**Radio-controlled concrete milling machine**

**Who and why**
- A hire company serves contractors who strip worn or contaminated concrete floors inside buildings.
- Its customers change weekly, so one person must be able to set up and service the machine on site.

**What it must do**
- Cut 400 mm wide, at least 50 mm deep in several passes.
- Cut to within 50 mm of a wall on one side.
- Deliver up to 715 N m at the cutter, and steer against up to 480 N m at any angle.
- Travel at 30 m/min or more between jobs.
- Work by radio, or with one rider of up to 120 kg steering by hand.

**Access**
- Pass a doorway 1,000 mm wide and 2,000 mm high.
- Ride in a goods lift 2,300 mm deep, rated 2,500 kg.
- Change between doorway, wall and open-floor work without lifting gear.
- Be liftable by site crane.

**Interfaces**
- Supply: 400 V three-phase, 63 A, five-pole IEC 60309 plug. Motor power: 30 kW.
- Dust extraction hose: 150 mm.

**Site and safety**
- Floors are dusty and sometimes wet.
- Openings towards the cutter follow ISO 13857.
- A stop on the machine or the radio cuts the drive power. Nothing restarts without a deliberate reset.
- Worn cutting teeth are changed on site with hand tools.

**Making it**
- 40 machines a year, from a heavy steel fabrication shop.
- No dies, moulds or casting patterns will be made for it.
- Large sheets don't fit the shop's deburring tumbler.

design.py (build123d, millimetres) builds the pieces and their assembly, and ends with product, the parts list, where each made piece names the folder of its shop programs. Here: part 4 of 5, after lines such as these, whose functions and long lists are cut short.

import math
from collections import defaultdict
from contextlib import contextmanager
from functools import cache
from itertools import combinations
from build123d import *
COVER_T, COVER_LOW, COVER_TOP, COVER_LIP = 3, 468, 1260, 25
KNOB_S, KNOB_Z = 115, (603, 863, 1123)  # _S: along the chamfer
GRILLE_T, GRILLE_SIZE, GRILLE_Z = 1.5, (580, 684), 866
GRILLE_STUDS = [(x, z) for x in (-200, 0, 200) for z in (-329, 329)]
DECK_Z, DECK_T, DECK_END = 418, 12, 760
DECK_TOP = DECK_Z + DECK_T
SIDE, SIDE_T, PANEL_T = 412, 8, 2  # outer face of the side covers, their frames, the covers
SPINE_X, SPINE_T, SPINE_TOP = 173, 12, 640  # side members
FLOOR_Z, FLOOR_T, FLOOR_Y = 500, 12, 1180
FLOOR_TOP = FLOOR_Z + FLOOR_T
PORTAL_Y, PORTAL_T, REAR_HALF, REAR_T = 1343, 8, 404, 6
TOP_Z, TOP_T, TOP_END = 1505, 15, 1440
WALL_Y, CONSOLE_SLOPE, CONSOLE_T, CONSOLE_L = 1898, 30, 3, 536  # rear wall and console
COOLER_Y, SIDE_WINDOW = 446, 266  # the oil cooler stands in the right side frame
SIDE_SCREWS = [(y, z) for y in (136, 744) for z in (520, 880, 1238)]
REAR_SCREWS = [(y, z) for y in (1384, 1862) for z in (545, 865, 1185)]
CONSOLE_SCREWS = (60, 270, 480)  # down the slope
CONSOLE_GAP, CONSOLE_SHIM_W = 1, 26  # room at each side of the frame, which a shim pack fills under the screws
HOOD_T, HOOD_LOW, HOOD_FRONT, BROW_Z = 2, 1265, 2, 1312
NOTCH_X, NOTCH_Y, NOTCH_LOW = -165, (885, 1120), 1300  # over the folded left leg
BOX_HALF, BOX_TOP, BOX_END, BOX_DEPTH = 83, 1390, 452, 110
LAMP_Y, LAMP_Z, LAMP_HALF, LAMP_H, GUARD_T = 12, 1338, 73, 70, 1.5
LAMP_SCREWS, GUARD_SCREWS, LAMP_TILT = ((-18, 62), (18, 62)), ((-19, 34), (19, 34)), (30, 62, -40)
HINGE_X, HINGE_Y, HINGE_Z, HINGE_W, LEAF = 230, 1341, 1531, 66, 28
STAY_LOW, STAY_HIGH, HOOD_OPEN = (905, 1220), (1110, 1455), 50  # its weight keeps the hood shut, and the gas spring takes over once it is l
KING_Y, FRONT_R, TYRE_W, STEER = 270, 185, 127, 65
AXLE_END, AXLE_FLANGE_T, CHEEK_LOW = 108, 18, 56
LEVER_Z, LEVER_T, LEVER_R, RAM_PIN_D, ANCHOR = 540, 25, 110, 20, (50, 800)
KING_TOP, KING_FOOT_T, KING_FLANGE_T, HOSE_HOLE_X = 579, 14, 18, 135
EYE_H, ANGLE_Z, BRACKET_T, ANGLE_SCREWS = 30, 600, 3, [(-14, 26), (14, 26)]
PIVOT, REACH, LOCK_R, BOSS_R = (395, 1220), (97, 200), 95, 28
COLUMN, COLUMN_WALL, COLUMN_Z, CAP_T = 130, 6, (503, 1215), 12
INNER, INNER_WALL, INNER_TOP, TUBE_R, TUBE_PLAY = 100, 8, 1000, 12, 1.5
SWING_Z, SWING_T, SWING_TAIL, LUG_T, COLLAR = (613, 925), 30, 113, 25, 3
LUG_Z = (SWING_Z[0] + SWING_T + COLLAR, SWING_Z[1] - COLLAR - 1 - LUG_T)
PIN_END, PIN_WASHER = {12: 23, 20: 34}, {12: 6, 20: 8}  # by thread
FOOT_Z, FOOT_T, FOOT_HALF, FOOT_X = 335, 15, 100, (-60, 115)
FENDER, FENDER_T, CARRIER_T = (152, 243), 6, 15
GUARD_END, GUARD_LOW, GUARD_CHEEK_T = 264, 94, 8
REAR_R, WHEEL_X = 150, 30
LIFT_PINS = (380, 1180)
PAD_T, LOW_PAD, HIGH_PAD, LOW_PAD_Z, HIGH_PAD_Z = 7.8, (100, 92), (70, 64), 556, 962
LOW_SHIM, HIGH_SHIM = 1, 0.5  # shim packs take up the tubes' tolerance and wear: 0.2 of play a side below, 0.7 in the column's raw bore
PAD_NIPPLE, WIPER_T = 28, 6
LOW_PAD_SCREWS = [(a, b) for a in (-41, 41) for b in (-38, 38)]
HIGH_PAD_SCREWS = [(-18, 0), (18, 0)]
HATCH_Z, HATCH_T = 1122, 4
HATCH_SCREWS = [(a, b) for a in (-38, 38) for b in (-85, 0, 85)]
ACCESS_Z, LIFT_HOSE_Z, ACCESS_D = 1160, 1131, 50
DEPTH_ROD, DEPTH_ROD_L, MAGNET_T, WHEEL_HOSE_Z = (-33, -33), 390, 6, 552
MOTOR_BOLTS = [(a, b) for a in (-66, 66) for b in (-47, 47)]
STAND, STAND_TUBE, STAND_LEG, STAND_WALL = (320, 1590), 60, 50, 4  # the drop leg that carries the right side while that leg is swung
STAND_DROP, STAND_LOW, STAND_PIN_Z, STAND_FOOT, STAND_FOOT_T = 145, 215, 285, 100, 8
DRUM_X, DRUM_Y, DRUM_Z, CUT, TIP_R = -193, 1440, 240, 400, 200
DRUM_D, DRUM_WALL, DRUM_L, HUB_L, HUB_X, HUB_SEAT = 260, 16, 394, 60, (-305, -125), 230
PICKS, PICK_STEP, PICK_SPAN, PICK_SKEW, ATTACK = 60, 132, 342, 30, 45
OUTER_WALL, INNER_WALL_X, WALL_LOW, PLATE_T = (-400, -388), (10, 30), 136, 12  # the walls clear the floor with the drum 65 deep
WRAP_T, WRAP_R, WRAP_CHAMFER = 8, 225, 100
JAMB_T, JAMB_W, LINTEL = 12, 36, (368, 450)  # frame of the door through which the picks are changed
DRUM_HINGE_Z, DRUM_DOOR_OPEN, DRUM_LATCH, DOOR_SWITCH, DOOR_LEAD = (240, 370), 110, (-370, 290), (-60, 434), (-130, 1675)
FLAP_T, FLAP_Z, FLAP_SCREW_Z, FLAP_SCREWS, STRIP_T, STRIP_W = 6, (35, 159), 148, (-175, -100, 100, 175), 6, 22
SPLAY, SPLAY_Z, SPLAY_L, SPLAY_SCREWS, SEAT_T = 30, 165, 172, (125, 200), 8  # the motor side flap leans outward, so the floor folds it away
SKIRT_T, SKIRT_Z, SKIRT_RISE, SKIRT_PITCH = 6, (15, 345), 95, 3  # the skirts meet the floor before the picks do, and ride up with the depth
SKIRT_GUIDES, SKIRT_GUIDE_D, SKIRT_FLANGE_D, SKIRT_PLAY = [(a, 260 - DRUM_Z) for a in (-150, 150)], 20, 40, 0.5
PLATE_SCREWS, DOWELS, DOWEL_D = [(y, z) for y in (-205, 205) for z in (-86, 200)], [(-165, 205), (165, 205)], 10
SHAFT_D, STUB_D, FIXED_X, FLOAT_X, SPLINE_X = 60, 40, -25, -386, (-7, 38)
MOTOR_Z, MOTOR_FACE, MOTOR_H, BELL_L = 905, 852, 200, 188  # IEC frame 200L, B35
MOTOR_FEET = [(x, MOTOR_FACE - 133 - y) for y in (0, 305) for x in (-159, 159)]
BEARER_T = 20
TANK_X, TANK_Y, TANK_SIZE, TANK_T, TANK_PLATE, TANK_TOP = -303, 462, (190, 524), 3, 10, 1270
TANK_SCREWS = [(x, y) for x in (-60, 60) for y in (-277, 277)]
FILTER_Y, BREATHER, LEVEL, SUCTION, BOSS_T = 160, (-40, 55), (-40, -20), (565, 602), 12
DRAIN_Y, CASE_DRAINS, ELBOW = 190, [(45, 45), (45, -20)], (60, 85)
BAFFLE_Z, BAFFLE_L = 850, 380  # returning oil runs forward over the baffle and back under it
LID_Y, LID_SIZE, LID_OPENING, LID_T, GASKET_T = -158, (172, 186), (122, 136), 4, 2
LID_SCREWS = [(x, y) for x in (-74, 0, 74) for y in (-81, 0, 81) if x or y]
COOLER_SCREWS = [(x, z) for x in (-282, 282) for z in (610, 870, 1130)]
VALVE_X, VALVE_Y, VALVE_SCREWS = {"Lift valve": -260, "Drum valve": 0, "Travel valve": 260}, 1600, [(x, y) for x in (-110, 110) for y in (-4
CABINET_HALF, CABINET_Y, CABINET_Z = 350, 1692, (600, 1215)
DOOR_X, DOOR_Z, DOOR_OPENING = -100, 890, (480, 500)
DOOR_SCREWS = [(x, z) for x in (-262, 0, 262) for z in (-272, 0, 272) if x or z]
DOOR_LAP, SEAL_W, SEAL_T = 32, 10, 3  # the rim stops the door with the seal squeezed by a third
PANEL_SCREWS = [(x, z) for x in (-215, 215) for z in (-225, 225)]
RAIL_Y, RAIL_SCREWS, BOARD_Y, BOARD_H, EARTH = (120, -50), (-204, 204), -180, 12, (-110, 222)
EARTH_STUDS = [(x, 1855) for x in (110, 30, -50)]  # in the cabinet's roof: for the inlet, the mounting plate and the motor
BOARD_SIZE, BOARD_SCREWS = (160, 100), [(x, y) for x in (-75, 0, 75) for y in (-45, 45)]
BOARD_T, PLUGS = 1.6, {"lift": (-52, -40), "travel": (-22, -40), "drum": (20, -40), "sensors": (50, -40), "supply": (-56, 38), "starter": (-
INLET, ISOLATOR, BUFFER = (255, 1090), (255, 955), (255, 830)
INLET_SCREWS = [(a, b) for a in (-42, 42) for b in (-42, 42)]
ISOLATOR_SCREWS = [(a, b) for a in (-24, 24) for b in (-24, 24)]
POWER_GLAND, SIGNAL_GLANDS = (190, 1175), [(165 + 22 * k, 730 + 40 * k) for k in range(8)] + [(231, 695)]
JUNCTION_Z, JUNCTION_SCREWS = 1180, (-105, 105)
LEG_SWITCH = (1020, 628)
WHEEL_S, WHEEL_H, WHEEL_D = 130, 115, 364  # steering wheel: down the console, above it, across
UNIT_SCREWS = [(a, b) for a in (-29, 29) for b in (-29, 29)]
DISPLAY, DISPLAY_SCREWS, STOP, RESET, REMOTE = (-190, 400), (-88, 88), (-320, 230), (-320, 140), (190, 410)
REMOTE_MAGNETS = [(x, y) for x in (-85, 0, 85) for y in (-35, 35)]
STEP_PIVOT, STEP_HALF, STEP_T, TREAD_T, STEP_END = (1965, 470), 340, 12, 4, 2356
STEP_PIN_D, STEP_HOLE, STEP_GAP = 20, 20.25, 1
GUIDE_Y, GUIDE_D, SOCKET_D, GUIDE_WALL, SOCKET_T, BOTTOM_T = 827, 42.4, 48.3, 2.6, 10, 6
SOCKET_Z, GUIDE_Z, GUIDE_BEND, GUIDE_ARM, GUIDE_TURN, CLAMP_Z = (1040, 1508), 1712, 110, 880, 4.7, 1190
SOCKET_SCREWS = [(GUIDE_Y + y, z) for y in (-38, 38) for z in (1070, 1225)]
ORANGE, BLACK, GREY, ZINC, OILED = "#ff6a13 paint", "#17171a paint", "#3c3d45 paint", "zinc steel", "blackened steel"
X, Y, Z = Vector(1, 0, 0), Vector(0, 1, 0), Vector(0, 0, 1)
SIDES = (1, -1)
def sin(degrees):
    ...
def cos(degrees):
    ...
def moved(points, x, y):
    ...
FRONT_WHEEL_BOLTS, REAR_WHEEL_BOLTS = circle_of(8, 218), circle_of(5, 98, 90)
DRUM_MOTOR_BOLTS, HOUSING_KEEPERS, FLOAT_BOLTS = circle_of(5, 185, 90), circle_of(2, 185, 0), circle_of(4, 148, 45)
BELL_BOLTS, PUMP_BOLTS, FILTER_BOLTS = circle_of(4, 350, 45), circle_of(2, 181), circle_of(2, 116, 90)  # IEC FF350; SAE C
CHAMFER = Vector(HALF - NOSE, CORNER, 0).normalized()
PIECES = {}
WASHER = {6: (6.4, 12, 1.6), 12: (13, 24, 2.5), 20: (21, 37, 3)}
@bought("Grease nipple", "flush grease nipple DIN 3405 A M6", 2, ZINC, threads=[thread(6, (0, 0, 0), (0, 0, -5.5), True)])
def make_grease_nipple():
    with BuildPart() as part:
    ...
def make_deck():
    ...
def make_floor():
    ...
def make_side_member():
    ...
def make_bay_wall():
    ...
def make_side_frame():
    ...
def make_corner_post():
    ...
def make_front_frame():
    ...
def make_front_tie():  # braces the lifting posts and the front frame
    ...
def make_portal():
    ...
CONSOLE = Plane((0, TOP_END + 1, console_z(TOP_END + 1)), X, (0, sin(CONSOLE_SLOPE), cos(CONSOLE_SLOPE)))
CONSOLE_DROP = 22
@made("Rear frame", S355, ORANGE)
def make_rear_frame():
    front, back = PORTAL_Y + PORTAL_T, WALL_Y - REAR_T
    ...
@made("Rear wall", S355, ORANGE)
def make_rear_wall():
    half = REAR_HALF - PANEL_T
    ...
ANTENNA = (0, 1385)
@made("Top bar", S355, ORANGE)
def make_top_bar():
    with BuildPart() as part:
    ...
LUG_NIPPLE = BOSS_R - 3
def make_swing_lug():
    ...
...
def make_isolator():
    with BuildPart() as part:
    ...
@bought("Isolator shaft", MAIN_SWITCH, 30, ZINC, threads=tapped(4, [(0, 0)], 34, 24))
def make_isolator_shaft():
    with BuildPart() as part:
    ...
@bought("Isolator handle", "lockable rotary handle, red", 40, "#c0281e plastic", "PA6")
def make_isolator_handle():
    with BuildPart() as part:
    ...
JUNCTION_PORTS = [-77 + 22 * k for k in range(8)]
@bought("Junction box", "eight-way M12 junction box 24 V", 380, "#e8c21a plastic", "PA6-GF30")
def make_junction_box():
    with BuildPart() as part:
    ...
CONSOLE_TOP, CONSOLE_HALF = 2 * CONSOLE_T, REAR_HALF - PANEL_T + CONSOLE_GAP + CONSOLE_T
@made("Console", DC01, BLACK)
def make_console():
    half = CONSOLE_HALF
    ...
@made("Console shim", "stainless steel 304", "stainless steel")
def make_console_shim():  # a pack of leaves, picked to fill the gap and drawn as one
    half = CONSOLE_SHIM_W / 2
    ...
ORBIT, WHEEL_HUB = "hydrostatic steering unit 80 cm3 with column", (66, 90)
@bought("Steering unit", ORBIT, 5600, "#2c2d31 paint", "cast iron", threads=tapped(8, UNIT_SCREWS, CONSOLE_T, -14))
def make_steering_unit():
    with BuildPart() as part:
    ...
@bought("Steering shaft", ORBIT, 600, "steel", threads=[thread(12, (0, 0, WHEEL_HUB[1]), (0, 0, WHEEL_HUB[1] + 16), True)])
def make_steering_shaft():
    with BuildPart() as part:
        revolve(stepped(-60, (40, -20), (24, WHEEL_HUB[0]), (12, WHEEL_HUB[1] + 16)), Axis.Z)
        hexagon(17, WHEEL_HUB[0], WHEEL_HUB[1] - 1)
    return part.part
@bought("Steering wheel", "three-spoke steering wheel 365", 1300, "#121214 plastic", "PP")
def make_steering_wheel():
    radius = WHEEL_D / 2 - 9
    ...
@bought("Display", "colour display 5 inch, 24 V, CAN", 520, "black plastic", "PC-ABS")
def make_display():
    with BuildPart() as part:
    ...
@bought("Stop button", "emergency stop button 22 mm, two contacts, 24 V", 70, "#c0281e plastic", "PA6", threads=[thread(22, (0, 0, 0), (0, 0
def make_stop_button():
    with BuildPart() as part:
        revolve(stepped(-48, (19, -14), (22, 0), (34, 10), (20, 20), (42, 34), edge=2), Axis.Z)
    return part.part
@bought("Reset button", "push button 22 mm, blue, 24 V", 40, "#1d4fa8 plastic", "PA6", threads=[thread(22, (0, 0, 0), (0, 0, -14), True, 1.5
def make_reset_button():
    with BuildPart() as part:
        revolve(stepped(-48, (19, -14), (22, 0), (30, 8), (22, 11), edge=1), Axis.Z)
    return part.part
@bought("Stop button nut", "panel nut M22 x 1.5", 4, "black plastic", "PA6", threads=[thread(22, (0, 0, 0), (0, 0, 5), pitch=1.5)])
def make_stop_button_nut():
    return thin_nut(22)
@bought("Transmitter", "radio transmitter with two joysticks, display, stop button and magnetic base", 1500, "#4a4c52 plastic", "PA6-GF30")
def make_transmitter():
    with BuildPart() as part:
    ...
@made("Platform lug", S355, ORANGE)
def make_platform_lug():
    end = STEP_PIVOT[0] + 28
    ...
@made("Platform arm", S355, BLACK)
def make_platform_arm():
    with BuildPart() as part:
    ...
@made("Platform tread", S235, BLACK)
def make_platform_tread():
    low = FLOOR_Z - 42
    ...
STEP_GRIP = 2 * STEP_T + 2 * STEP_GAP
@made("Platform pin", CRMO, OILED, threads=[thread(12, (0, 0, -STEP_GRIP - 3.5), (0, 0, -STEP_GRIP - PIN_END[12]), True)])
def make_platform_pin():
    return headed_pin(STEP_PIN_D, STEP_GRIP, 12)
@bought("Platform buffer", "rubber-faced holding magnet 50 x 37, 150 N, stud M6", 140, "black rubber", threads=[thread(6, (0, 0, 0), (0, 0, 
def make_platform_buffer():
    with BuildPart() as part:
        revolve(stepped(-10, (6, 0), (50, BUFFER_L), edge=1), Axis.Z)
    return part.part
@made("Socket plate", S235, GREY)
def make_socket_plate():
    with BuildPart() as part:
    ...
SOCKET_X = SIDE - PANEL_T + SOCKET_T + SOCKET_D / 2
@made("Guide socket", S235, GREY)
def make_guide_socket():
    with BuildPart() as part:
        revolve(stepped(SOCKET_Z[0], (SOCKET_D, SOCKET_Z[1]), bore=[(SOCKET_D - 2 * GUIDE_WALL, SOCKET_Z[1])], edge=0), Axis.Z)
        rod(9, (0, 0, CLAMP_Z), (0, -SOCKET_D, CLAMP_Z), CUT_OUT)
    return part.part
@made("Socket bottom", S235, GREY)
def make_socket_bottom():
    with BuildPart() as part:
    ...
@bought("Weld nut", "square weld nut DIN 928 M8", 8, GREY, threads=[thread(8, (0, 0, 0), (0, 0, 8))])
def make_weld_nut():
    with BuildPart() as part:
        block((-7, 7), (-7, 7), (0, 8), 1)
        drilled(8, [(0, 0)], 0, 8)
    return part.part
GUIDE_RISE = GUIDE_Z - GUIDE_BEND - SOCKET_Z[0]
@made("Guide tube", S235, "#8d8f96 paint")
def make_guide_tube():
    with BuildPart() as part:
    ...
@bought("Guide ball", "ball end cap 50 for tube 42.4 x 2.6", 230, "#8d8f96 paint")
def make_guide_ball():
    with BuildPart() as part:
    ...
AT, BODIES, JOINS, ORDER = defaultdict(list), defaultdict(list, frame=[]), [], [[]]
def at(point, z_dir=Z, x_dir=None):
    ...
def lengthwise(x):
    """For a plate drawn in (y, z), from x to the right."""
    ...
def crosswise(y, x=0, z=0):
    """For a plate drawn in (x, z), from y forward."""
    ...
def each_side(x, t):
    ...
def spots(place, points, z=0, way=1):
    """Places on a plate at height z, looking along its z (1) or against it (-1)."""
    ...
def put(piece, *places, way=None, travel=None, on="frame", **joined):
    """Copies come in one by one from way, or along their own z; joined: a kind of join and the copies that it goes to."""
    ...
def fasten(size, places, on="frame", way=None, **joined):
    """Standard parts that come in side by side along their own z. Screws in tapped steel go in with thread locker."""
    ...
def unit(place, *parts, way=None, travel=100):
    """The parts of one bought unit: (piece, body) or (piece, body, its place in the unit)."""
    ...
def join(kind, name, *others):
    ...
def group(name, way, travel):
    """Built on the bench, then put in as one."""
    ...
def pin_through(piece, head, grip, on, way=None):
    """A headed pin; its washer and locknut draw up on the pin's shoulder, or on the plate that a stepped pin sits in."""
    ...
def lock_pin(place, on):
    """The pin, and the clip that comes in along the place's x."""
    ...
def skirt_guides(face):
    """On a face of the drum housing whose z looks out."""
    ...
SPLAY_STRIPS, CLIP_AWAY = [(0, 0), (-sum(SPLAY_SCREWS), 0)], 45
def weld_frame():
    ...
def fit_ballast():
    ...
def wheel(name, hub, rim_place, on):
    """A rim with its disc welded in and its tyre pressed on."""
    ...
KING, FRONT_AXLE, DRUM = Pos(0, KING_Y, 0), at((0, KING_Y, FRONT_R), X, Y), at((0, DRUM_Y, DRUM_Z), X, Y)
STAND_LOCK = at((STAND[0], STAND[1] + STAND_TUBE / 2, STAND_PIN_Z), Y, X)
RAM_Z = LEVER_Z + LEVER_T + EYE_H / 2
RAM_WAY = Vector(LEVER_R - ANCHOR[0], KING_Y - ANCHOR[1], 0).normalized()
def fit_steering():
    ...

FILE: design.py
def fit_drum():
    along = lambda x: DRUM * Pos(0, 0, x)
    with group("drum shaft", X, 560):
        housing = put("Fixed bearing housing", DRUM)
        put("Fixed seal", along(FIXED_X - 17), press=housing)
        shaft = put("Drum shaft", DRUM, way=-X, travel=160, on="drum")
        inner, _ = unit(along(FIXED_X), ("Fixed inner ring", "drum"), ("Fixed outer ring", "frame"), travel=130)
        join("press", inner, *shaft)
        put("Bearing nut", along(FIXED_X + FIXED_W), on="drum")
        put("Bearing spacer", along(FIXED_X + FIXED_W))
        put("Drum key", *(DRUM * Pos(SHAFT_D / 2 - DRUM_KEY[2], 0, x + HUB_L / 2) for x in HUB_X), way=Y, on="drum")
        put("Stub key", DRUM * Pos(STUB_D / 2 - STUB_KEY[2], 0, STUB_KEY_X), way=Y, on="drum")
        put("Grease nipple", DRUM * at(FIXED_MOUTH, FIXED_WAY, Z), travel=20)
    fasten("ISO10642 M8x35", spots(DRUM, HOUSING_KEEPERS, MOTOR_X))
    unit(along(MOTOR_X), ("Drum motor", "frame"), ("Drum motor shaft", "drum"))
    fasten("ISO4762 M12x55", spots(DRUM, DRUM_MOTOR_BOLTS, MOTOR_X + 18))
    with group("drum", -X, 500):
        tube = put("Drum tube", along(DRUM_X), on="drum")
        put("Drum hub", along(HUB_X[0]), way=-X, travel=140, on="drum", weld=tube)
        put("Drum hub", DRUM * at((0, 0, COLLAR_X), -Z, X), way=X, travel=140, on="drum", weld=tube)
        seats = []
        for k in range(PICKS):
            skew = {0: 1, 2: 1, 4: 1, PICKS - 1: -1, PICKS - 3: -1, PICKS - 5: -1}.get(k, 0)
            place = Pos(DRUM_X + PICK_SPAN * (k / (PICKS - 1) - 0.5), DRUM_Y, DRUM_Z) * Rot(k * PICK_STEP % 360, 0, 0)
            holder = put(("Pick holder", "Left edge holder", "Right edge holder")[skew], place, on="drum", weld=tube)
            seats.append((place * Rot(0, 0, skew * PICK_SKEW) * PICK_SEAT.location, holder))
        for place, holder in seats:
            put("Pick", place, travel=42, on="drum", press=holder)  # its spring sleeve grips
    put("Drum nut", along(HUB_X[0] - 14), way=-X, on="drum")
    fasten(f"ISO2338 {DOWEL_D}x24", spots(DRUM, DOWELS, OUTER_WALL[1], -1), press=["Outer drum wall-1"])
    with group("bearing plate", -X, 100):
        housing = put("Floating bearing housing", DRUM)
        put("Floating seal", along(FLOAT_X + FLOAT_W + 4), press=housing)
        sleeve = put("Bearing sleeve", DRUM, on="drum")
        inner, _ = unit(along(FLOAT_X), ("Floating inner ring", "drum"), ("Floating outer ring", "frame"), way=-X)
        join("press", inner, *sleeve)
        put("Floating spacer", along(LID_X[1]), way=-X)
        put("Bearing lid", DRUM, way=-X)
        put("Grease nipple", *spots(DRUM, [(0, 0)], PLATE_X + 4, -1), travel=20)
        put("Bearing plate", along(PLATE_X), way=-X)
        fasten("ISO10642 M10x25", spots(DRUM, FLOAT_BOLTS, PLATE_X, -1))
        put("Side skirt", along(PLATE_X - SKIRT_PLAY - SKIRT_T), way=-X, on="side skirt")
        skirt_guides(at((PLATE_X, DRUM_Y, DRUM_Z), -X, -Y))
    fasten("ISO10642 M12x25", spots(DRUM, PLATE_SCREWS, PLATE_X, -1))
    put("Front skirt", Pos(DRUM_X, DRUM_Y, DRUM_Z), way=-Y, on="front skirt")
    skirt_guides(crosswise(DRUM_Y - WRAP_R, DRUM_X, DRUM_Z))
    put("Motor side flap", SPLAYED * Pos(0, 0, SEAT_T), way=-Plane(SPLAYED).y_dir, travel=20)
    put("Short strip", *spots(SPLAYED, SPLAY_STRIPS, SEAT_T + FLAP_T), travel=20)
    fasten("ISO7380 M6x20", spots(SPLAYED, SPLAY_HOLES, SEAT_T + FLAP_T + STRIP_T))
    door = lambda out: crosswise(DRUM_DOOR_Y + WRAP_T + out)
    put("Dust flap", door(FLAP_T), way=-Z, on="drum door")
    put("Flap strip", door(FLAP_T + STRIP_T), way=-Z, on="drum door")
    fasten("ISO7380 M6x20", spots(door(FLAP_T + STRIP_T), FLAP_HOLES, 0, -1), "drum door")
    fasten("ISO4762 M10x20", spots(door(0), [DRUM_LATCH], 0, -1), "door screw")
    put("Door switch", *spots(crosswise(DRUM_DOOR_Y - 0.5), [DOOR_SWITCH], 0, -1), way=[Y * -13, Z * 25, X * -200], travel=60)
    put("Leg switch nut", *spots(crosswise(DRUM_DOOR_Y - JAMB_T), [DOOR_SWITCH]), way=[Y * -36, Z * 30, Y * 300])
    put("Bay grommet", Pos(*DOOR_LEAD, FLOOR_Z), travel=30)
    with group("stand", -Z, 400):
        put("Stand foot", Pos(*STAND, STAND_DROP), on="stand")
        put("Stand leg", Pos(*STAND), on="stand", weld=["Stand foot-1"])
    lock_pin(STAND_LOCK, "stand")


LEGS = {"right": 1, "left": -1}


def leg_axis(s):
    """The right leg stands out; the left one, turned half round its pivot, has its guard toward +x too."""
    return Vector(s * PIVOT[0] + REACH[0], PIVOT[1] + s * REACH[1], 0)


def leg_lock(s):
    """The lock pin's place; its clip points out of the bay."""
    return at((s * PIVOT[0], PIVOT[1] + s * LOCK_R, SWING_Z[1] + SWING_T), Z, (s * sin(30), -s * cos(30), 0))


def fit_leg(side, s):
    leg, foot, pivot = f"{side} leg", f"{side} foot", Vector(s * PIVOT[0], PIVOT[1], 0)
    here = Pos(leg_axis(s))
    level = lambda z, t: here * at((0, 0, z + t * (s < 0)), Z * s, X)
    face = lambda out, size, z: here * face_plane(out, size / 2, z).location
    axle, turned = here * at((0, 0, REAR_R), X, Y), here * Rot(0, 0, 90 - 90 * s)
    lugs = [f"Swing lug-{k + 2 - s}" for k in (0, 1)]
    put("Pivot bush", at(pivot + Z * LUG_Z[0], -Z, X * s), press=lugs[:1])
    put("Pivot bush", at(pivot + Z * (LUG_Z[1] + LUG_T), Z, X * s), press=lugs[1:])
    put("Grease nipple", *(at(pivot + Vector(s * LUG_NIPPLE, 0, z + LUG_T / 2), X * s) for z in LUG_Z), travel=20)
    with group(leg, X * s, 700):
        column = put("Column", here, on=leg)
        put("Column doubler", face(X, COLUMN, 0), on=leg, weld=column)
        put("Swing plate", level(SWING_Z[0], SWING_T), way=-Z, travel=160, on=leg, weld=column)
        put("Swing plate", level(SWING_Z[1], SWING_T), way=Z, travel=320, on=leg, weld=column)
        put("Column cap", level(COLUMN_Z[1], CAP_T), way=Z, on=leg, weld=column)
        with group(foot, -Z, 750):
            plate = put("Foot plate", here * Pos(0, 0, FOOT_Z), on=foot)
            tube = put("Inner tube", here, on=foot, weld=plate)
            carrier = put("Motor carrier", here * lengthwise(CARRIER_X), way=-Z, on=foot, weld=plate)
            for k in SIDES:
                down = Vector(0, k * (FENDER[0] - FOOT_HALF), FENDER[1] - FOOT_Z).normalized()
                normal = X.cross(down)
                put("Fender", here * at(Vector(0, k * FOOT_HALF, FOOT_Z) - normal * FENDER_T * (k > 0), normal, X), way=normal * k, on=foot, weld=carrier + plate)
            cheeks = put("Guard cheek", here * crosswise(FOOT_HALF), here * crosswise(GUARD_CHEEK_T - FOOT_HALF), way=X, on=foot, weld=carrier)
            put("Guard floor", here * Pos(0, 0, GUARD_LOW), way=-Z, on=foot, weld=cheeks + carrier)
            bracket = put("Magnet bracket", level(INNER_TOP, MAGNET_T), way=Z, on=foot, weld=tube)
            put("Depth magnet", here * Pos(DEPTH_ROD[0], s * DEPTH_ROD[1], INNER_TOP), on=foot, glue=bracket)
            for out in FACES.values():
                put("Upper shim", face(out, INNER, HIGH_PAD_Z), on=foot)
                put("Upper pad", face(out, INNER + 2 * HIGH_SHIM, HIGH_PAD_Z), on=foot)
                fasten("ISO10642 M6x16", spots(face(out, INNER, HIGH_PAD_Z), HIGH_PAD_SCREWS, HIGH_SHIM + PAD_T - 0.45), foot)
            unit(turned, ("Lift barrel", leg), ("Lift rod", foot), travel=700)
        for out in FACES.values():
            for piece, depth in (("Lower shim", LOW_SHIM), ("Lower pad", LOW_SHIM + PAD_T)):
                put(piece, face(out, COLUMN - 2 * (COLUMN_WALL + depth), LOW_PAD_Z), way=-Z, travel=110, on=leg)
            fasten("ISO7380 M8x14", spots(face(out, COLUMN, LOW_PAD_Z), LOW_PAD_SCREWS), leg)
            put("Grease nipple", face(out, COLUMN, LOW_PAD_Z + PAD_NIPPLE), travel=20, on=leg)
        for k in SIDES:
            put("Leg wiper", here * at((0, 0, COLUMN_Z[0]), Z, X * k), way=[Z * -20, Y * k * 120], on=leg, glue=column)
        for name, size, out, z, on in (("Upper lift pin", COLUMN, Y * s, LIFT_PINS[1], leg), ("Lower lift pin", INNER, -X, LIFT_PINS[0], foot)):
            pin_through(name, face(out, size, z), size, on)
        put("Depth sensor", here * Pos(DEPTH_ROD[0], s * DEPTH_ROD[1], COLUMN_Z[1] + CAP_T), travel=DEPTH_ROD_L + 15, on=leg)
        put("Column hatch", face(X, COLUMN, HATCH_Z), on=leg)
        fasten("ISO4762 M6x10", spots(face(X, COLUMN, HATCH_Z), HATCH_SCREWS, HATCH_T), leg)
        unit(axle, ("Wheel motor", foot), ("Wheel motor hub", f"{side} wheel"), way=-X, travel=320)
        fasten("ISO4762 M12x30", spots(axle, MOTOR_BOLTS, CARRIER_X - WHEEL_FLANGE_T, -1), foot)
        with group(f"{side} wheel", -X, 200):
            wheel("Rear", axle, axle * Pos(0, 0, WHEEL_X), f"{side} wheel")
        fasten("ISO4762 M12x25", spots(axle, REAR_WHEEL_BOLTS, 0, -1), f"{side} wheel")
    top = SWING_Z[1] + SWING_T
    put("Pivot pin", at(pivot + Z * top), travel=400, on=leg)
    put("Pivot washer", at(pivot + Z * SWING_Z[0], -Z), way=[Z * -40, X * s * 100], on=leg)
    fasten("ISO7040 M20", [at(pivot + Z * (SWING_Z[0] - PIN_WASHER[20]), -Z)], leg, way=[Z * -32, X * s * 100])
    lock_pin(leg_lock(s), side)


POWER, TANK = at((0, MOTOR_FACE, MOTOR_Z), Y, X), Pos(TANK_X, TANK_Y, 0)
SUCTION_X = TANK_X + TANK_SIZE[0] / 2 + BOSS_T
COOLER = at((SIDE - PANEL_T - SIDE_T, COOLER_Y, COOLER_Z), -X, Y)


def fit_power():
    put("Motor mount", *spots(Pos(), MOTOR_FEET, SPINE_TOP + BEARER_T))
    with group("power unit", Z, 900):
        rotor = unit(POWER, ("Motor", "frame"), ("Motor rotor", "motor"))[1]
        put("Motor hub", POWER * Pos(0, 0, COUPLING_Z), on="motor", press=[rotor])
        put("Spider", POWER * Pos(0, 0, COUPLING_Z), on="motor")
        put("Bell housing", POWER, travel=160)
        fasten("ISO4017 M16x40", spots(POWER, BELL_BOLTS, 20))
        with group("pumps", Y, 120):
            shaft = unit(POWER * Pos(0, 0, BELL_L), ("Pumps", "frame"), ("Pump shaft", "motor", Rot(0, 0, 45)))[1]
            put("Pump hub", POWER * Rot(0, 0, 45) * at((0, 0, COUPLING_Z + JAW_L), -Z, X), on="motor", press=[shaft])
        fasten("ISO4762 M16x40", spots(POWER, PUMP_BOLTS, BELL_L + 18))
    for s in SIDES:
        fasten("ISO7040 M16", spots(Pos(), [p for p in MOTOR_FEET if s * p[0] > 0], MOTOR_Z - MOTOR_H + 25), way=[Z * 24, X * s * 160, Z * 700])
    with group("tank", Z, 900):
        bottom = put("Tank bottom", TANK * Pos(0, 0, DECK_TOP))
        inner = put("Tank inner wall", TANK, weld=bottom)
        outer = put("Tank outer wall", TANK * Rot(0, 0, 180), weld=bottom + inner)
        put("Tank baffle", TANK * Pos(0, 0, BAFFLE_Z), travel=450, weld=inner + outer)
        put("Suction boss", at((TANK_X + TANK_SIZE[0] / 2, *SUCTION), X), weld=inner)
        top = TANK * Pos(0, 0, TANK_TOP + TANK_PLATE)
        put("Tank top", TANK * Pos(0, 0, TANK_TOP), weld=inner + outer)
        put("Return filter", top * Pos(0, FILTER_Y, 0), travel=250)
        fasten("ISO4762 M8x20", spots(top, moved(FILTER_BOLTS, 0, FILTER_Y), 10))
        put("Breather", top * Pos(*BREATHER))
        put("Oil sensor", top * Pos(*LEVEL), travel=320)
        put("Banjo", *(top * Pos(*point) * Rot(0, 0, -90) for point in CASE_DRAINS))
        put("Tank gasket", top * Pos(0, LID_Y, 0))
        put("Tank lid", top * Pos(0, LID_Y, GASKET_T))
        fasten("ISO7380 M6x16", spots(top, moved(LID_SCREWS, 0, LID_Y), GASKET_T + LID_T))
        put("Drain plug", *spots(TANK, [(0, DRAIN_Y)], DECK_TOP, -1))
    fasten("ISO4762 M10x20", spots(TANK, TANK_SCREWS, DECK_TOP + TANK_PLATE))
    put("Hose tail", at((SUCTION_X, *SUCTION), X, Y), way=[X * 70, Y * 930, Z * 1000])
    with group("cooler", [Y * 10, Z * 750], None):
        put("Cooler", COOLER)
        unit(COOLER * Pos(0, 0, COOLER_D), ("Fan", "frame"), ("Fan rotor", "fan"))
        fasten("ISO4762 M6x16", spots(COOLER, FAN_SCREWS, COOLER_D + 6))
    fasten("ISO10642 M8x20", spots(lengthwise(SIDE - PANEL_T), moved(COOLER_SCREWS, COOLER_Y, 0)))
    for s in SIDES:
        put("Leg switch", at((s * (SPINE_X + SPINE_T - 0.5), *LEG_SWITCH), X * s), way=-X * s, travel=60)
        put("Leg switch nut", at((s * SPINE_X, *LEG_SWITCH), -X * s), travel=45)
        put("Bay grommet", at((s * SPINE_X, PIVOT[1], JUNCTION_Z), X * s), travel=30)
    for name, x in VALVE_X.items():
        put(name, Pos(x, VALVE_Y, FLOOR_TOP), way=[Z * 750, Y * 40, Z * 400])
        fasten("ISO4762 M10x120", spots(Pos(x, VALVE_Y, FLOOR_TOP), VALVE_SCREWS, VALVE_H))


PANEL = at((DOOR_X, CABINET_Y + STANDOFF_L, DOOR_Z), Y, -X)

def fit_electrics():
    back, wall = crosswise(CABINET_Y), at((0, WALL_Y, 0), Y, -X)
    by_door = lambda x, z, y: [Y * y, Vector(DOOR_X - x, 0, DOOR_Z - z), Y * 300]
    outside = lambda points: [(-x, z) for x, z in points]
    fasten("STANDOFF M6x14", spots(back, moved(PANEL_SCREWS, DOOR_X, DOOR_Z), 0, -1), press=["Cabinet shell-1"])
    for name, points in (("Power", [POWER_GLAND]), ("Signal", SIGNAL_GLANDS)):
        put(f"{name} gland", *spots(back, points), travel=20)
        for point in points:
            put(f"{name} gland nut", *spots(back, [point], -PANEL_T, -1), way=by_door(*point, 40))
    for piece, depth in (("Earth lug", STUD_FOOT), ("Earth washer", STUD_FOOT + LUG_TONGUE)):
        put(piece, *spots(Pos(), EARTH_STUDS, CABINET_ROOF - depth, -1), way=[Z * -120, Y * 300])
    fasten("ISO7040 M6", spots(Pos(), EARTH_STUDS, CABINET_ROOF - STUD_FOOT - LUG_TONGUE - TOOTHED_T, -1), way=[Z * -120, Y * 300])
    switch = wall * Pos(-ISOLATOR[0], ISOLATOR[1], -REAR_T)
    unit(switch, ("Isolator", "frame"), ("Isolator shaft", "isolator"), way=by_door(*ISOLATOR, -40))
    fasten("ISO7380 M5x16", spots(switch, ISOLATOR_SCREWS, REAR_T))
    put("Isolator handle", switch, on="isolator")
    fasten("ISO7380 M4x10", [switch * Pos(0, 0, 38)], "isolator")
    put("Inlet", *spots(wall, outside([INLET])))
    fasten("ISO4762 M6x16", spots(wall, outside(moved(INLET_SCREWS, *INLET)), 8))
    with group("panel", Y, 300):
        plate = put("Mounting plate", PANEL)
        fasten(f"STANDOFF M3x{BOARD_H}", spots(PANEL, moved(BOARD_SCREWS, 0, BOARD_Y)), press=plate)
        put("Control board", PANEL * Pos(0, BOARD_Y, BOARD_H))
        fasten("ISO7380 M3x6", spots(PANEL, moved(BOARD_SCREWS, 0, BOARD_Y), BOARD_H + BOARD_T))
        rails = put("DIN rail", *spots(PANEL, [(0, y) for y in RAIL_Y], PANEL_PLATE_T))
        bolts = [(x, y) for x in RAIL_SCREWS for y in RAIL_Y]
        fasten("ISO7380 M6x12", spots(PANEL, bolts, PANEL_PLATE_T + 1))
        put("Earth washer", *spots(PANEL, [EARTH], PANEL_PLATE_T))
        put("Earth lug", *spots(PANEL, [EARTH], PANEL_PLATE_T + TOOTHED_T))
        fasten("ISO7380 M6x16", spots(PANEL, [EARTH], PANEL_PLATE_T + TOOTHED_T + LUG_TONGUE))
        fasten("ISO7040 M6", spots(PANEL, bolts + [EARTH], 0, -1))
        for rail, y, stops in zip(rails, RAIL_Y, RAIL_STOPS):
            put("Rail stop", *spots(PANEL, [(x, y) for x in stops], PANEL_PLATE_T), way=-X, travel=430, clamp=[rail])
        for name, (row, x, *_) in DEVICES.items():
            put(name, *spots(PANEL, [(x, RAIL_Y[row])] + [(SECOND_CONTACTOR, RAIL_Y[row])] * (name == "Contactor"), PANEL_PLATE_T), snap=[rails[row]])
    fasten("ISO7380 M6x12", spots(PANEL, PANEL_SCREWS, PANEL_PLATE_T))
    door = wall * Pos(-DOOR_X, DOOR_Z, 0)
    with group("door", Y, 100):
        sheet = put("Cabinet door", door * Pos(0, 0, PANEL_T))
        put("Door rim", door, way=-Y, weld=sheet)
        put("Door seal", door * Pos(0, 0, PANEL_T - SEAL_T), way=-Y, glue=sheet)
    fasten("ISO7380 M6x10", spots(door, DOOR_SCREWS, 2 * PANEL_T))
    put("Junction box", crosswise(PORTAL_Y, 0, JUNCTION_Z))
    fasten("ISO7380 M6x16", spots(crosswise(PORTAL_Y), [(x, JUNCTION_Z) for x in JUNCTION_SCREWS], 6))
    put("Antenna", Pos(*ANTENNA, TOP_Z + TOP_T))
    console = CONSOLE.location
    with group("console", CONSOLE.z_dir, 300):
        plate, column = put("Console", console), console * Pos(0, WHEEL_S, 0)
        unit(column, ("Steering unit", "frame"), ("Steering shaft", "steering wheel"), way=-CONSOLE.z_dir, travel=130)
        fasten("ISO7380 M8x16", spots(column, UNIT_SCREWS, CONSOLE_TOP))
        put("Steering wheel", column, on="steering wheel")
        fasten("ISO7089 M12", [column * Pos(0, 0, WHEEL_HUB[1])], "steering wheel")
        fasten("ISO4032 M12", [column * Pos(0, 0, WHEEL_HUB[1] + 2.5)], "steering wheel")
        put("Display", *spots(console, [DISPLAY], CONSOLE_TOP))
        ears = [(DISPLAY[0] + x, DISPLAY[1]) for x in DISPLAY_SCREWS]
        fasten("ISO7380 M6x16", spots(console, ears, CONSOLE_TOP + 5))
        fasten("ISO7040 M6", spots(console, ears, CONSOLE_T, -1))
        put("Stop button", *spots(console, [STOP], CONSOLE_TOP))
        put("Reset button", *spots(console, [RESET], CONSOLE_TOP))
        put("Stop button nut", *spots(console, [STOP, RESET], CONSOLE_T, -1))
    for s, place in zip(SIDES, each_side(REAR_HALF - PANEL_T, CONSOLE_GAP)):
        put("Console shim", console * Pos(0, 0, -CONSOLE_DROP) * place, way=-CONSOLE.z_dir, travel=30)
        fasten("ISO7380 M6x10", [console * at((s * CONSOLE_HALF, y, -CONSOLE_DROP), X * s) for y in CONSOLE_SCREWS])
    with group("transmitter", CONSOLE.z_dir, 100):
        remote = console * Pos(*REMOTE, CONSOLE_TOP)
        case = put("Transmitter", remote)
        put("MAGNET 30x4", *spots(remote, REMOTE_MAGNETS), way=-CONSOLE.z_dir, glue=case, magnet=plate)
    put("Platform buffer", *spots(wall, outside([BUFFER])))
    with group("platform", -Z, 150):
        tread = put("Platform tread", Pos(), on="platform")
        for s, place in zip(SIDES, each_side(STEP_HALF, STEP_T)):
            put("Platform arm", place, way=X * s, on="platform", weld=tread)
    for s in SIDES:
        pin_through("Platform pin", at((s * (STEP_HALF + 2 * STEP_T + STEP_GAP), *STEP_PIVOT), X * s), STEP_GRIP, "frame")


STAY_X = SPINE_X - 13
STAY_WAY = Vector(0, STAY_HIGH[0] - STAY_LOW[0], STAY_HIGH[1] - STAY_LOW[1]).normalized()


def fit_side_covers():
    for s in SIDES:
        for name, half, screws in (("Cooler cover" if s > 0 else "Side cover", SIDE, SIDE_SCREWS), ("Rear cover", REAR_HALF, REAR_SCREWS)):
            put(name, each_side(half - PANEL_T, PANEL_T)[s < 0], way=X * s, travel=12)
            fasten("ISO7380 M6x8", spots(lengthwise(s * half), screws, 0, s))


def fit_front_and_hood():
    with group("front cover", [Z * 5, Y * -200], None):
        cover, grille = put("Front cover", Pos()), crosswise(COVER_T + GRILLE_T, 0, GRILLE_Z)
        put("Weld stud", *spots(grille, GRILLE_STUDS, GRILLE_T, -1), weld=cover)
        put("Grille", grille, way=Y)
        fasten("ISO7089 M6", spots(grille, GRILLE_STUDS, 0, -1))
        fasten("ISO7040 M6", spots(grille, GRILLE_STUDS, -WASHER[6][2], -1))
        put("FOOT 12x5", *(at((x, 14, COVER_TOP), -Z) for x in (-40, 40)), way=Z, glue=cover)
    for s in SIDES:
        put("Star knob", *(at(on_chamfer(s, KNOB_S, z), (s * CHAMFER.Y, -CHAMFER.X, 0), (CHAMFER.X, s * CHAMFER.Y, 0)) for z in KNOB_Z))
    unit(at((STAY_X, *STAY_HIGH), -STAY_WAY, X), ("Gas spring tube", "stay tube"), ("Gas spring rod", "stay rod"), way=-X, travel=40)  # rod down, so oil wets its seal
    put("Stay screw", at((SPINE_X - 25, *STAY_LOW), -X), travel=40)
    with group("hood", Z, 300):
        hood = put("Hood", Pos(), on="hood")
        walls = put("Notch front wall", crosswise(NOTCH_Y[0] + HOOD_T), way=Y, on="hood", weld=hood) + put("Notch rear wall", crosswise(NOTCH_Y[1]), on="hood", weld=hood)
        put("Notch inner wall", lengthwise(NOTCH_X - HOOD_T), way=-X, on="hood", weld=hood + walls)
        put("Hood rib", lengthwise(SPINE_X), way=-Z, on="hood", weld=hood)
        box = put("Lamp box", Pos(), travel=150, on="hood", weld=hood)
        put("Lamp shelf", Pos(), way=-Z, travel=150, on="hood", weld=box)
        put("Lamp grommet", crosswise(BOX_DEPTH, 0, LAMP_Z - 20), travel=20, on="hood")
        with group("lamp", -Y, 120):
            lamp = Pos(0, 0, LAMP_Z)
            unit(lamp, ("Lamp", "hood"), ("Lamp optics", "hood"))
            fasten("ISO4017 M6x12", [lamp * at(LAMP_TILT, X)], "hood")
            put("Lamp guard", lamp, way=-Y, on="hood")
            fasten("ISO7380 M4x10", spots(lamp, GUARD_SCREWS, LAMP_H / 2), "hood")
        fasten("ISO7380 M6x12", spots(Pos(), LAMP_SCREWS, HOOD_LOW, -1), "hood")
        for s in SIDES:
            unit(Pos(s * HINGE_X, HINGE_Y, HINGE_Z), ("Hinge fixed leaf", "frame"), ("Hinge moving leaf", "hood"))
        fasten("ISO7380 M6x16", spots(ROOF.location, LEAF_SCREWS, 6), "hood")
        fasten("ISO7040 M6", spots(ROOF.location, LEAF_SCREWS, -HOOD_T, -1), "hood")
    fasten("ISO7380 M6x16", spots(Pos(0, HINGE_Y + LEAF, 0), LEAF_SCREWS, TOP_Z + TOP_T + 6))
    put("Stay screw", at((SPINE_X - 25, *STAY_HIGH), -X), way=[X * -40, Vector(0, 60, -125), X * 190, Z * -150, X * 300], on="hood")  # through the leg bay
    upright = Pos(SOCKET_X, GUIDE_Y, 0)
    with group("socket", X, 100):
        socket = put("Guide socket", upright)
        put("Socket bottom", upright * Pos(0, 0, SOCKET_Z[0] - BOTTOM_T), way=-Z, weld=socket)
        put("Weld nut", upright * at((0, -SOCKET_D / 2, CLAMP_Z), -Y), weld=socket)
        put("Socket plate", lengthwise(SIDE - PANEL_T), way=-X, weld=socket)
    fasten("ISO7380 M8x20", spots(lengthwise(SIDE - PANEL_T + SOCKET_T), SOCKET_SCREWS))
    with group("guide", Z, 500):
        guide = upright * Pos(0, 0, SOCKET_Z[0]) * Rot(0, 0, GUIDE_TURN)
        tube = put("Guide tube", guide, on="guide")
        put("Guide ball", guide * at((0, GUIDE_ARM, GUIDE_RISE + GUIDE_BEND), Y), on="guide", glue=tube)
    put("Star knob", upright * at((0, -SOCKET_D / 2 - 8, CLAMP_Z), -Y), on="guide knob")

def lay_out():
    weld_frame()
    fit_ballast()
    fit_steering()
    fit_drum()
    fit_power()
    fit_electrics()
    fit_side_covers()
    for side, s in LEGS.items():
        fit_leg(side, s)
    fit_front_and_hood()
    PIECES.update({name: {"bought": name} for name in ("MAGNET 8x6", "MAGNET 30x4", "FOOT 12x5")})
    PIECES["ISO7380 M8x14"]["finish"] = ZINC


# Each hose has crimped 24 degree ends or a worm clip, and all lines lie in clamps along the frame, sleeved at plate edges and in the legs' swing loops; these are left out
BEND = 3.6  # radius in diameters
PILOT, THIN, MEDIUM, THICK, RETURN, SUCTION_D = 9, 13, 18, 24, 32, 60  # hoses; the suction hose has a bore of 51
POWER_D, CORE, LOOM = 22, 8, 8  # 4 x 16 mm2; 1 x 16 mm2; 12 x 0.75 mm2 or 2 x 2.5 mm2
TAP, FEED, LEAD = 5, 6, 5  # 1 x 6 mm2; 3 x 1 mm2; 4 x 0.5 mm2, for 24 V only
LOOP_TOP, SWING_BULGE, PILOT_BULGE, FRONT_BOW = 730, 55, 42, (180, 160, 322)  # how the free loops hang; the thin pilot hose bends tighter, and would stand out past the steel with the others' bulge


def rounded(d, *runs):
    """Points and directions along the corners of these runs, each on the body of its corner."""
    bodies, corners = zip(*((body, Vector(corner)) for body, *corners in runs for corner in corners))
    ways = [(b - a).normalized() for a, b in zip(corners, corners[1:])]
    points = [(bodies[0], corners[0], ways[0])]
    for body, corner, a, b in zip(bodies[1:], corners[1:], ways, ways[1:]):
        half = a.get_angle(b) / 2
        back, out = BEND * d * sin(half) / cos(half), BEND * d * (1 / cos(half) - 1)
        points += [(body, corner - a * back, a), *[(body, corner + (b - a).normalized() * out, (a + b).normalized())] * (half > 20), (body, corner + b * back, b)]
    return [[body, [round(v, 2) for v in point], [round(v, 4) for v in way]] for body, point, way in points + [(bodies[-1], corners[-1], ways[-1])]]


def line(d, *runs, finish="black rubber"):
    """Each run is a body and the corners that the line follows on it; between two runs it hangs free."""
    return {"d": d, "finish": finish, "through": [point for run in runs for point in rounded(d, run)]}


def looped(d, *runs):
    """A hose with loops of slack."""
    return {"d": d, "finish": "black rubber", "through": rounded(d, *runs)}


def fixed(d, *corners, **more):
    return line(d, ("frame", *corners), **more)


def port(valve, column, row, top):
    """Up from a valve's fitting to the height top."""
    x, y = valve_port(valve, column, row)
    return [(VALVE_X[f"{valve} valve"] + x, VALVE_Y + y, z) for z in (FLOOR_TOP + VALVE_H + FITTING_H, top)]


def hoses():
    """The piston pump feeds the drum and travel blocks and senses their load; the gear pump feeds lifts and steering. All goes back through the drum block, the cooler and the filter."""
    pump = lambda x, z, half, top: [(x, MOTOR_FACE + BELL_L + z, h) for h in (MOTOR_Z + half, top)]
    cooler = lambda k, out: [(COOLER * Pos(*COOLER_PORTS[k], COOLER_D + z)).position for z in (8, out)]
    tank_top = TANK_TOP + TANK_PLATE
    drain = lambda k, x: [(x, TANK_Y + CASE_DRAINS[k][1], tank_top + z) for x, z in ((x, 30), (TANK_X + CASE_DRAINS[k][0] + 40, 7))]
    filter_port, elbow = (TANK_Y + FILTER_Y, tank_top + 32), SUCTION_X + ELBOW[0]
    yield fixed(SUCTION_D, (elbow, SUCTION[0] + ELBOW[1], SUCTION[1]), (elbow, 780, SUCTION[1]), *pump(0, 160, -PUMP_LOW, SUCTION[1])[::-1])
    yield fixed(THICK, *pump(-20, 170, PUMP_TOP, 1090), *port("Drum", 0, 0, 1090)[::-1])
    yield fixed(PILOT, *pump(-95, 170, 60, 1045), (-125, 1455, 1045), (-125, 1455, 780), *port("Drum", 0, 1, 655)[::-1])
    yield fixed(MEDIUM, *pump(0, 60, PUMP_TOP, 1200), *drain(1, -60))
    yield fixed(THIN, *pump(-20, 255, GEAR_TOP, 1005), (-125, 1375, 1005), *port("Lift", 4, 1, 1005)[::-1])
    for d, start, end, top in ((THIN, ("Lift", 5), 1, 760), (MEDIUM, ("Travel", 2), 2, 745), (MEDIUM, ("Travel", 1), 3, 715), (PILOT, ("Travel", 0), 4, 680)):
        yield fixed(d, *port(*start, 1, top), *port("Drum", end, 1, top)[::-1])
    yield fixed(RETURN, *port("Drum", 1, 0, 1030), (120, 1200, 1030), (120, 930, 1162), *cooler(0, 200)[::-1])
    yield fixed(RETURN, *cooler(1, 200), (-20, *filter_port), (TANK_X + 58, *filter_port))
    for y, x, column, top in ((1410, 335, 2, 950), (1440, 298, 3, 915)):
        yield fixed(THICK, (238, y, DRUM_Z + 70), (238, y, 350), (x, 1384, 455), (x, 1384, top), *port("Drum", column, 0, top)[::-1])
    yield fixed(THIN, (197, 1400, DRUM_Z + 70), (197, 1400, 345), (230, 1365, 400), (367, 1384, 440), (367, 1384, 990), (135, 1365, 990), (135, 1290, 1090), (30, 1060, 1240), *drain(0, -100))
    for column, (x, y) in enumerate((x, y) for y in (20, -20) for x in (-20, 20)):
        yield fixed(THIN, *(CONSOLE.from_local_coords((x, WHEEL_S + y, z)) for z in (-125, -175 - 20 * (x > 0))), *port("Lift", column, 1, 1250 - 30 * column)[::-1])
    ram = Plane((*ANCHOR, RAM_Z), Z, RAM_WAY)
    for k, along in enumerate(RAM_PORTS):
        fitting, bend = (ram.from_local_coords((0, y, along)) for y in (-34, -34 - BEND * THIN - 2))
        yield line(THIN, ("frame", *port("Lift", 5 - k, 0, 690 + 20 * k), (-100 - 20 * k, 1360, 690 + 20 * k), (115 + 25 * k, 1230 - 10 * k, RAM_Z), (135 + 22 * k, 900, RAM_Z)),
                   ("steering barrel", bend + Y * 60 + X * (k * -4), bend, fitting))
    yield from front_hoses()
    for side, s in LEGS.items():
        yield from leg_hoses(side, s)


def front_hoses():
    """Two work lines and the brake release. Each hangs free from the deck to its banjo, 270 long, and at full lock needs less than 255 round the fork's cheek."""
    low = FLOOR_TOP + 14
    for k, (d, s, x, start, tail, way) in enumerate(((THIN, -1, HOSE_HOLE_X, (0, 0), 0, -1), (THIN, 1, HOSE_HOLE_X - 7, (1, 0), 0, -1), (PILOT, 1, HOSE_HOLE_X + 9, (3, 1), BRAKE_TAIL, 1))):
        banjo_tail = [(s * (AXLE_END + 7), KING_Y + r * sin(tail), FRONT_R + r * cos(tail)) for r in (76, 40)]
        top = 682 + 14 * k
        yield looped(d, ("frame", *port("Travel", *start, top), (90 + 20 * k, 1365, top), (s * x if s > 0 else 50, 1240, low + 20), (s * x, 900, low), (s * x, 700, low), (s * x, KING_Y, 500), (s * x, KING_Y, DECK_Z - 34)),
                     ("fork", (s * FRONT_BOW[0] - 8 * (way > 0), KING_Y + way * FRONT_BOW[1] - 15 * (way > 0), FRONT_BOW[2]), *banjo_tail))


def leg_hoses(side, s):
    """Lift: the wheel's two work lines and its brake release rise free behind the column and roll over in an arch, down to a clamp on the lower swing plate;
    the arch moves half as far as the foot and keeps its radius. Swing: from a clamp on the column to one in the bay, each line lies in a level loop of 300 or more
    that bends 90 degrees either way and is nearly straight at half swing."""
    leg = lambda x, toward_pivot, z: leg_axis(s) + Vector(x, -s * toward_pivot, z)

    def swing_loop(on_leg, x, y, out=SWING_BULGE):
        in_bay, axis = Vector(s * x, y, on_leg.Z), Vector(s * PIVOT[0], PIVOT[1], on_leg.Z)
        bulge = ((axis - on_leg).normalized() + (axis - in_bay).normalized()).normalized()
        return axis + bulge * out, in_bay

    for k, shift in enumerate((-9, 9)):
        z, x, y = LIFT_HOSE_Z + shift, 285, 1400 - 2 * shift
        valve = [(s * x, y, z), (-150, y, z), *port("Lift", 3 - k, 0, z)[::-1]] if s > 0 else [(-x, 1375, z), *port("Lift", 1 - k, 0, z)[::-1]]
        yield looped(THIN, (f"{side} leg", leg(0, 54, z), leg(0, 95, z)), ("frame", *swing_loop(leg(0, 95, z), x, 1317), *valve))
    # hose, port on the motor, way through the carrier, way up through the foot plate, rising strand, falling strand, height along the column
    lines = ((THIN, (-14, 196), (-72, 313), 18, (18, -87), -87, 562), (THIN, (-30, 188), (-74, 297), 2, (18, -101), -101, 547), (PILOT, (2, 198), (-56, 311), -14, (-8, -94), -114, 534))
    for k, (d, motor, (t, under), slot, up, down, z) in enumerate(lines):
        x, top, arch = 222 + 16 * k, (720 + 20 * k if s > 0 else 830 + 20 * k), LOOP_TOP - 30 * (d == PILOT)
        end = port("Travel", *(((4, 1), (5, 1), (5, 0)) if s > 0 else ((2, 0), (3, 0), (4, 0)))[k], top)[::-1]
        yield looped(d, (f"{side} foot", leg(127, *motor), leg(127, t, under), leg(slot, max(-76, t - 10), under), leg(slot, -76, FOOT_Z + 45), leg(*up, 460)),
                     (f"{side} leg", leg(*up, arch), leg(-77, down, arch), leg(-77, down, z), leg(-77, 70, z)),
                     ("frame", *swing_loop(leg(-77, 70, z), x, 1245, PILOT_BULGE if d == PILOT else SWING_BULGE), (s * x, 1400, z), (s * x, 1400, top), *[(160, 1400, top)] * (s < 0), *end))


def terminal(device, end, clear, depth=20, along=0):
    """Out of the top (1) or bottom (-1) of a device in the cabinet, as far as clear from its rail."""
    row, x, _, height, _ = DEVICES[device]
    return [(PANEL * Pos(x + along, RAIL_Y[row] + end * y, depth)).position for y in (height / 2, clear)]


def plug(name, clear):
    x, y = PLUGS[name]
    return [(PANEL * Pos(x, BOARD_Y + y, z)).position for z in (BOARD_H + BOARD_T + 10, clear)]


def through_gland(k, inside, outside):
    x, z = SIGNAL_GLANDS[k]
    return [(x, CABINET_Y + inside, z), (x, CABINET_Y - outside, z)]


def wiring():
    second, back = SECOND_CONTACTOR - DEVICES["Contactor"][1], CABINET_END
    for k, colour in enumerate(("#6b4423", "#151515", "#808080")):
        core, x, depth = {"finish": f"{colour} plastic"}, INLET[0] + 14 * (k - 1), 24 + 13 * k
        yield fixed(CORE, (x, WALL_Y - 40, INLET[1]), (x, back - 110, INLET[1]), (x, back - 110, ISOLATOR[1]), (x, back - 75, ISOLATOR[1]), **core)
        yield fixed(CORE, *((x, back - 60 + 14 * k, ISOLATOR[1]) for x in (ISOLATOR[0] - 35, 150)), (150, back - 60 + 14 * k, 1100), *terminal("Breaker", 1, 90, depth)[::-1], **core)
        yield fixed(CORE, *terminal("Breaker", -1, 92, depth), *terminal("Contactor", -1, 92, depth)[::-1], **core)
        yield fixed(TAP, *terminal("Breaker", -1, 64 + 6 * k, 12, -6 - 6 * k), *terminal("Control fuses", -1, 64 + 6 * k, 12, 6 * k - 6)[::-1], **core)
        yield fixed(CORE, *terminal("Contactor", 1, 95, depth), *terminal("Contactor", 1, 95, depth, second)[::-1], **core)
        yield fixed(CORE, *terminal("Contactor", -1, 112, depth + 38, second), *terminal("Soft starter", -1, 112, depth + 38)[::-1], **core)
    earth, lug = {"finish": "#7fb021 plastic"}, (PANEL * Pos(*EARTH, PANEL_PLATE_T + TOOTHED_T) * Pos(LUG_BARREL)).position
    stud = lambda k, low: [(EARTH_STUDS[k][0] + LUG_BARREL[0], EARTH_STUDS[k][1], z) for z in (CABINET_ROOF - STUD_FOOT - LUG_BARREL[2], low)]
    yield fixed(CORE, *((INLET[0], y, INLET[1] + 22) for y in (WALL_Y - 40, back - 80)), *stud(0, 1112)[::-1], **earth)
    yield fixed(CORE, *stud(1, lug.Z), lug + Y * 60, lug, **earth)
    yield fixed(CORE, *stud(2, 1140), *terminal("Soft starter", 1, 130, 106)[::-1], **earth)
    for d, start, end in ((FEED, ("Control fuses", 1, 72, 12, -8), ("Phase monitor", 1, 72, 45, 6)),
                          (FEED, ("Control fuses", -1, 60, 38), ("Power supply", 1, 84, 80, -20)), (LOOM, ("Power supply", -1, 106, 60), ("Fuse terminals", -1, 64, 36, -42)),
                          (LOOM, ("Fuse terminals", 1, 82, 12, -20), ("Safety relay", 1, 82, 12, -4)), (LEAD, ("Phase monitor", -1, 66, 66, -6), ("Fuse terminals", 1, 58, 22, -42)),
                          (LEAD, ("Safety relay", 1, 70, 75), ("Contactor", -1, 80, 75, 45 - 20)), (LEAD, ("Safety relay", 1, 70, 60, 4), ("Contactor", -1, 80, 30, second - 18)),
                          (LEAD, ("Safety relay", -1, 72, 60), ("Radio receiver", -1, 76, 44, -24))):
        yield fixed(d, *terminal(*start), *terminal(*end)[::-1])
    yield fixed(LEAD, *plug("starter", 80), (PANEL * Pos(28, -135, 80)).position, *terminal("Fuse terminals", -1, 58, 36, 10)[::-1])
    yield fixed(LOOM, *plug("supply", 56), (PANEL * Pos(6, -150, 56)).position, *terminal("Fuse terminals", -1, 62, 36, -14)[::-1])
    yield fixed(LEAD, *plug("radio", 44), *terminal("Radio receiver", -1, 85, 30)[::-1])
    yield fixed(LEAD, *plug("starter", 105), (PANEL * Pos(75, -70, 105)).position, *terminal("Soft starter", -1, 102, 105, -20)[::-1])


# Rails: 400 V 63 A from the inlet through isolator, breaker, two contactors in series and soft starter; three short cores of 6 mm2, which bear what the breaker
# lets through, to the control fuses; 400 V 4 A from these to phase monitor and power supply; 24 V 20 A from there through the fuse terminals;
# 24 V 8 A behind the safety relay for the lamp and the valves, of which nine coils at most work at once; 5 V 0.5 A from the regulator on the control board.
# Earth: from the inlet to a stud on the frame, and from studs of their own to mounting plate and motor.
# Motor 55 A: soft starter, 4 x 16 mm2. Fan 7 A: relay on the fuse terminals, switched by the board, 2 x 2.5 mm2. Contactor coils: safety relay.
# Phase monitor: its contact reaches the board through the fuse terminals.
# Lift and steering valves (6 coils), travel, reversing, brake and flow divider valves (6), drum valve (2), up to 0.8 A each: one loom for each block. Each coil has its
# own transistor to 0 V and a common one to 24 V, which is on only while a move is commanded; the board reads that rail back, and so finds either one shorted.
# Wheel brakes: their valve vents the three release lines when it is off. Load-holding valves shut by spring.
# Flow divider: bypassed when its coil is off, so the wheels find their own speeds in a turn; the board allows it, against slip, within 5 degrees of straight ahead.
# Depth sensors, leg switches, steering angle sensor, oil sensor and lamp: junction box, one loom to the board's inputs and lamp output.
# Display and radio receiver: CAN; a tether from the display charges the parked transmitter.
# Stop button, drum door switch and the receiver's stop contact: safety relay, which drops both contactors and the valve rail, and closes again only on the reset
# button. The board reads the relay's output, and clears all its commands when that drops.
def cables():
    under_console = lambda point, depth: [CONSOLE.from_local_coords((*point, z)) for z in (depth - 45, depth)]
    socket = lambda k, y: [(JUNCTION_PORTS[k], PORTAL_Y - 44, JUNCTION_Z), (JUNCTION_PORTS[k], y, JUNCTION_Z)]
    yield from hoses()
    yield from wiring()
    x, z = POWER_GLAND
    yield fixed(POWER_D, *terminal("Soft starter", 1, z - DOOR_Z - RAIL_Y[0], 90), (x, CABINET_Y + 104, z), (x, 1600, z), (60, 1440, 1095), (60, 1100, 1095), (60, 920, 1140), (60, MOTOR_FACE - 70, 1140))
    for k, valve in enumerate(("Drum", "Travel", "Lift")):
        x, z = VALVE_X[f"{valve} valve"], SIGNAL_GLANDS[k][1]
        yield fixed(LOOM, *plug(valve.lower(), 60 + 12 * k), (120, CABINET_Y + 74 + 12 * k, 640 + 22 * k), *through_gland(k, 74 + 12 * k, 55), (x, VALVE_Y, z), (x, VALVE_Y, FLOOR_TOP + VALVE_H + SECTION_H))
    yield fixed(LOOM, *terminal("Fuse terminals", -1, 70, 36, 30), (-130, 1850, 765), (130, 1850, 765), *through_gland(3, 100, 72), (135, 1620, 820), (135, 1343, 790), (140, 1060, 1075),
                (150, 860, 1125), (255, COOLER_Y + 60, 1125), (255, COOLER_Y, 1060), (255, COOLER_Y, COOLER_Z + 55))
    yield fixed(LOOM, *plug("sensors", 100), (150, 1825, 700), (253, 1825, 800), *through_gland(4, 133, 90), (253, 1602, 1290), (100, 1400, 1290), (JUNCTION_PORTS[7], 1260, 1290), *socket(7, 1260)[::-1])
    yield fixed(LEAD, *plug("display", 120), (170, 1842, 725), (280, 1842, 790), (280, 1780, 840), *through_gland(5, 60, 50), (275, 1642, 1250), *under_console(DISPLAY, CONSOLE_TOP))
    yield fixed(LOOM, *terminal("Safety relay", -1, 85, 70), (110, 1765, 755), (150, 1740, 900), *through_gland(6, 40, 62), (297, 1630, 1275), *under_console(STOP, CONSOLE_TOP - 48))
    yield fixed(LEAD, *under_console((STOP[0], STOP[1] - 5), CONSOLE_TOP - 48)[::-1], *under_console(RESET, CONSOLE_TOP - 48))
    x, z = DOOR_SWITCH
    yield fixed(LEAD, *terminal("Safety relay", -1, 100, 30), (140, 1736, 695), *through_gland(8, 45, 45), (130, 1647, 695), (130, DOOR_LEAD[1], 545), (*DOOR_LEAD, 545), (*DOOR_LEAD, 476),
                (x, DRUM_DOOR_Y - 65, 476), (x, DRUM_DOOR_Y - 65, z + 8), (x, DRUM_DOOR_Y - 45.5, z))
    yield fixed(LEAD, *terminal("Radio receiver", -1, 100, 40, 24), (-259, 1865, 740), (300, 1865, 740), *through_gland(7, 45, 74), (319, 1618, 1320), (90, 1400, 1440),
                (*ANTENNA, 1440), (*ANTENNA, TOP_Z - 3))
    yield fixed(LEAD, *(CONSOLE.from_local_coords((x, y, CONSOLE_TOP + 12)) for x, y in ((DISPLAY[0] + 78, REMOTE[1]), (-80, REMOTE[1]), (-25, 460), (30, REMOTE[1]), (REMOTE[0] - 125, REMOTE[1]))))
    for side, s in LEGS.items():
        head = leg_axis(s) + Vector(DEPTH_ROD[0], s * (DEPTH_ROD[1] - 13.5), COLUMN_Z[1] + CAP_T + 12)
        axis = Vector(s * PIVOT[0], PIVOT[1], JUNCTION_Z + 30)
        yield line(LEAD, ("frame", *socket(3 + 3 * s, PIVOT[1]), (s * 240, PIVOT[1], JUNCTION_Z)), (f"{side} leg", axis, axis + Y * s * 30, head - Y * s * 40, head))
        yield fixed(LEAD, *socket(3 + 2 * s, 1190), (s * 155, 1100, 1130), (s * 155, 1100, 720), (s * 118, LEG_SWITCH[0], 690), (s * 118, *LEG_SWITCH), (s * (SPINE_X + SPINE_T - 45.5), *LEG_SWITCH))
    level = (TANK_X + LEVEL[0], TANK_Y + LEVEL[1])
    yield fixed(LEAD, *socket(2, 1200), (-120, 1000, 1215), (-120, 700, 1215), (-150, 470, 1335), (*level, 1335), (*level, TANK_TOP + TANK_PLATE + 26))
    yield fixed(LEAD, *socket(4, 1170), (-160, 1140, 1150), (-160, 1130, 690), (-20, 900, 680), (-20, 480, 680), (0, 470, 630), (0, 360, ANGLE_Z - 8), (0, KING_Y + 22, ANGLE_Z - 8))
    under_hood = lambda x, y: Vector(roof(x, y)) - Z * 14
    yield line(LEAD, ("frame", *socket(3, 1270), (-11, 1325, 1495), (20, 1325, 1495)),
               ("hood", under_hood(110, 1325), under_hood(140, 1325), under_hood(140, 1100), under_hood(0, 480), (0, 200, LAMP_Z - 20), (0, 84, LAMP_Z - 20)))


if __name__ == "__main__":
    lay_out()
    assembly = Compound(children=[
        *[place * make_deck() for place in AT["Deck"]],  # Deck
        *[place * make_side_member() for place in AT["Side member"]],  # Side member
        *[place * make_floor() for place in AT["Floor"]],  # Floor
        *[place * make_portal() for place in AT["Portal"]],  # Portal
        *[place * make_steering_anchor() for place in AT["Steering anchor"]],  # Steering anchor
        *[place * make_motor_bearer() for place in AT["Motor bearer"]],  # Motor bearer
        *[place * make_front_frame() for place in AT["Front frame"]],  # Front frame
        *[place * make_swing_lug() for place in AT["Swing lug"]],  # Swing lug
        *[place * make_bay_wall() for place in AT["Bay wall"]],  # Bay wall
        *[place * make_side_frame() for place in AT["Side frame"]],  # Side frame
        *[place * make_corner_post() for place in AT["Corner post"]],  # Corner post
        *[place * make_lashing_ring() for place in AT["Lashing ring"]],  # Lashing ring
        *[place * make_front_tie() for place in AT["Front tie"]],  # Front tie
        *[place * make_cover_peg() for place in AT["Cover peg"]],  # Cover peg
        *[place * make_drum_wrapper() for place in AT["Drum wrapper"]],  # Drum wrapper
        *[place * make_inner_drum_wall() for place in AT["Inner drum wall"]],  # Inner drum wall
        *[place * make_outer_drum_wall() for place in AT["Outer drum wall"]],  # Outer drum wall
        *[place * make_drum_door_frame() for place in AT["Drum door frame"]],  # Drum door frame
        *[place * make_tapped_strip() for place in AT["Tapped strip"]],  # Tapped strip
        *[place * make_drum_door() for place in AT["Drum door"]],  # Drum door
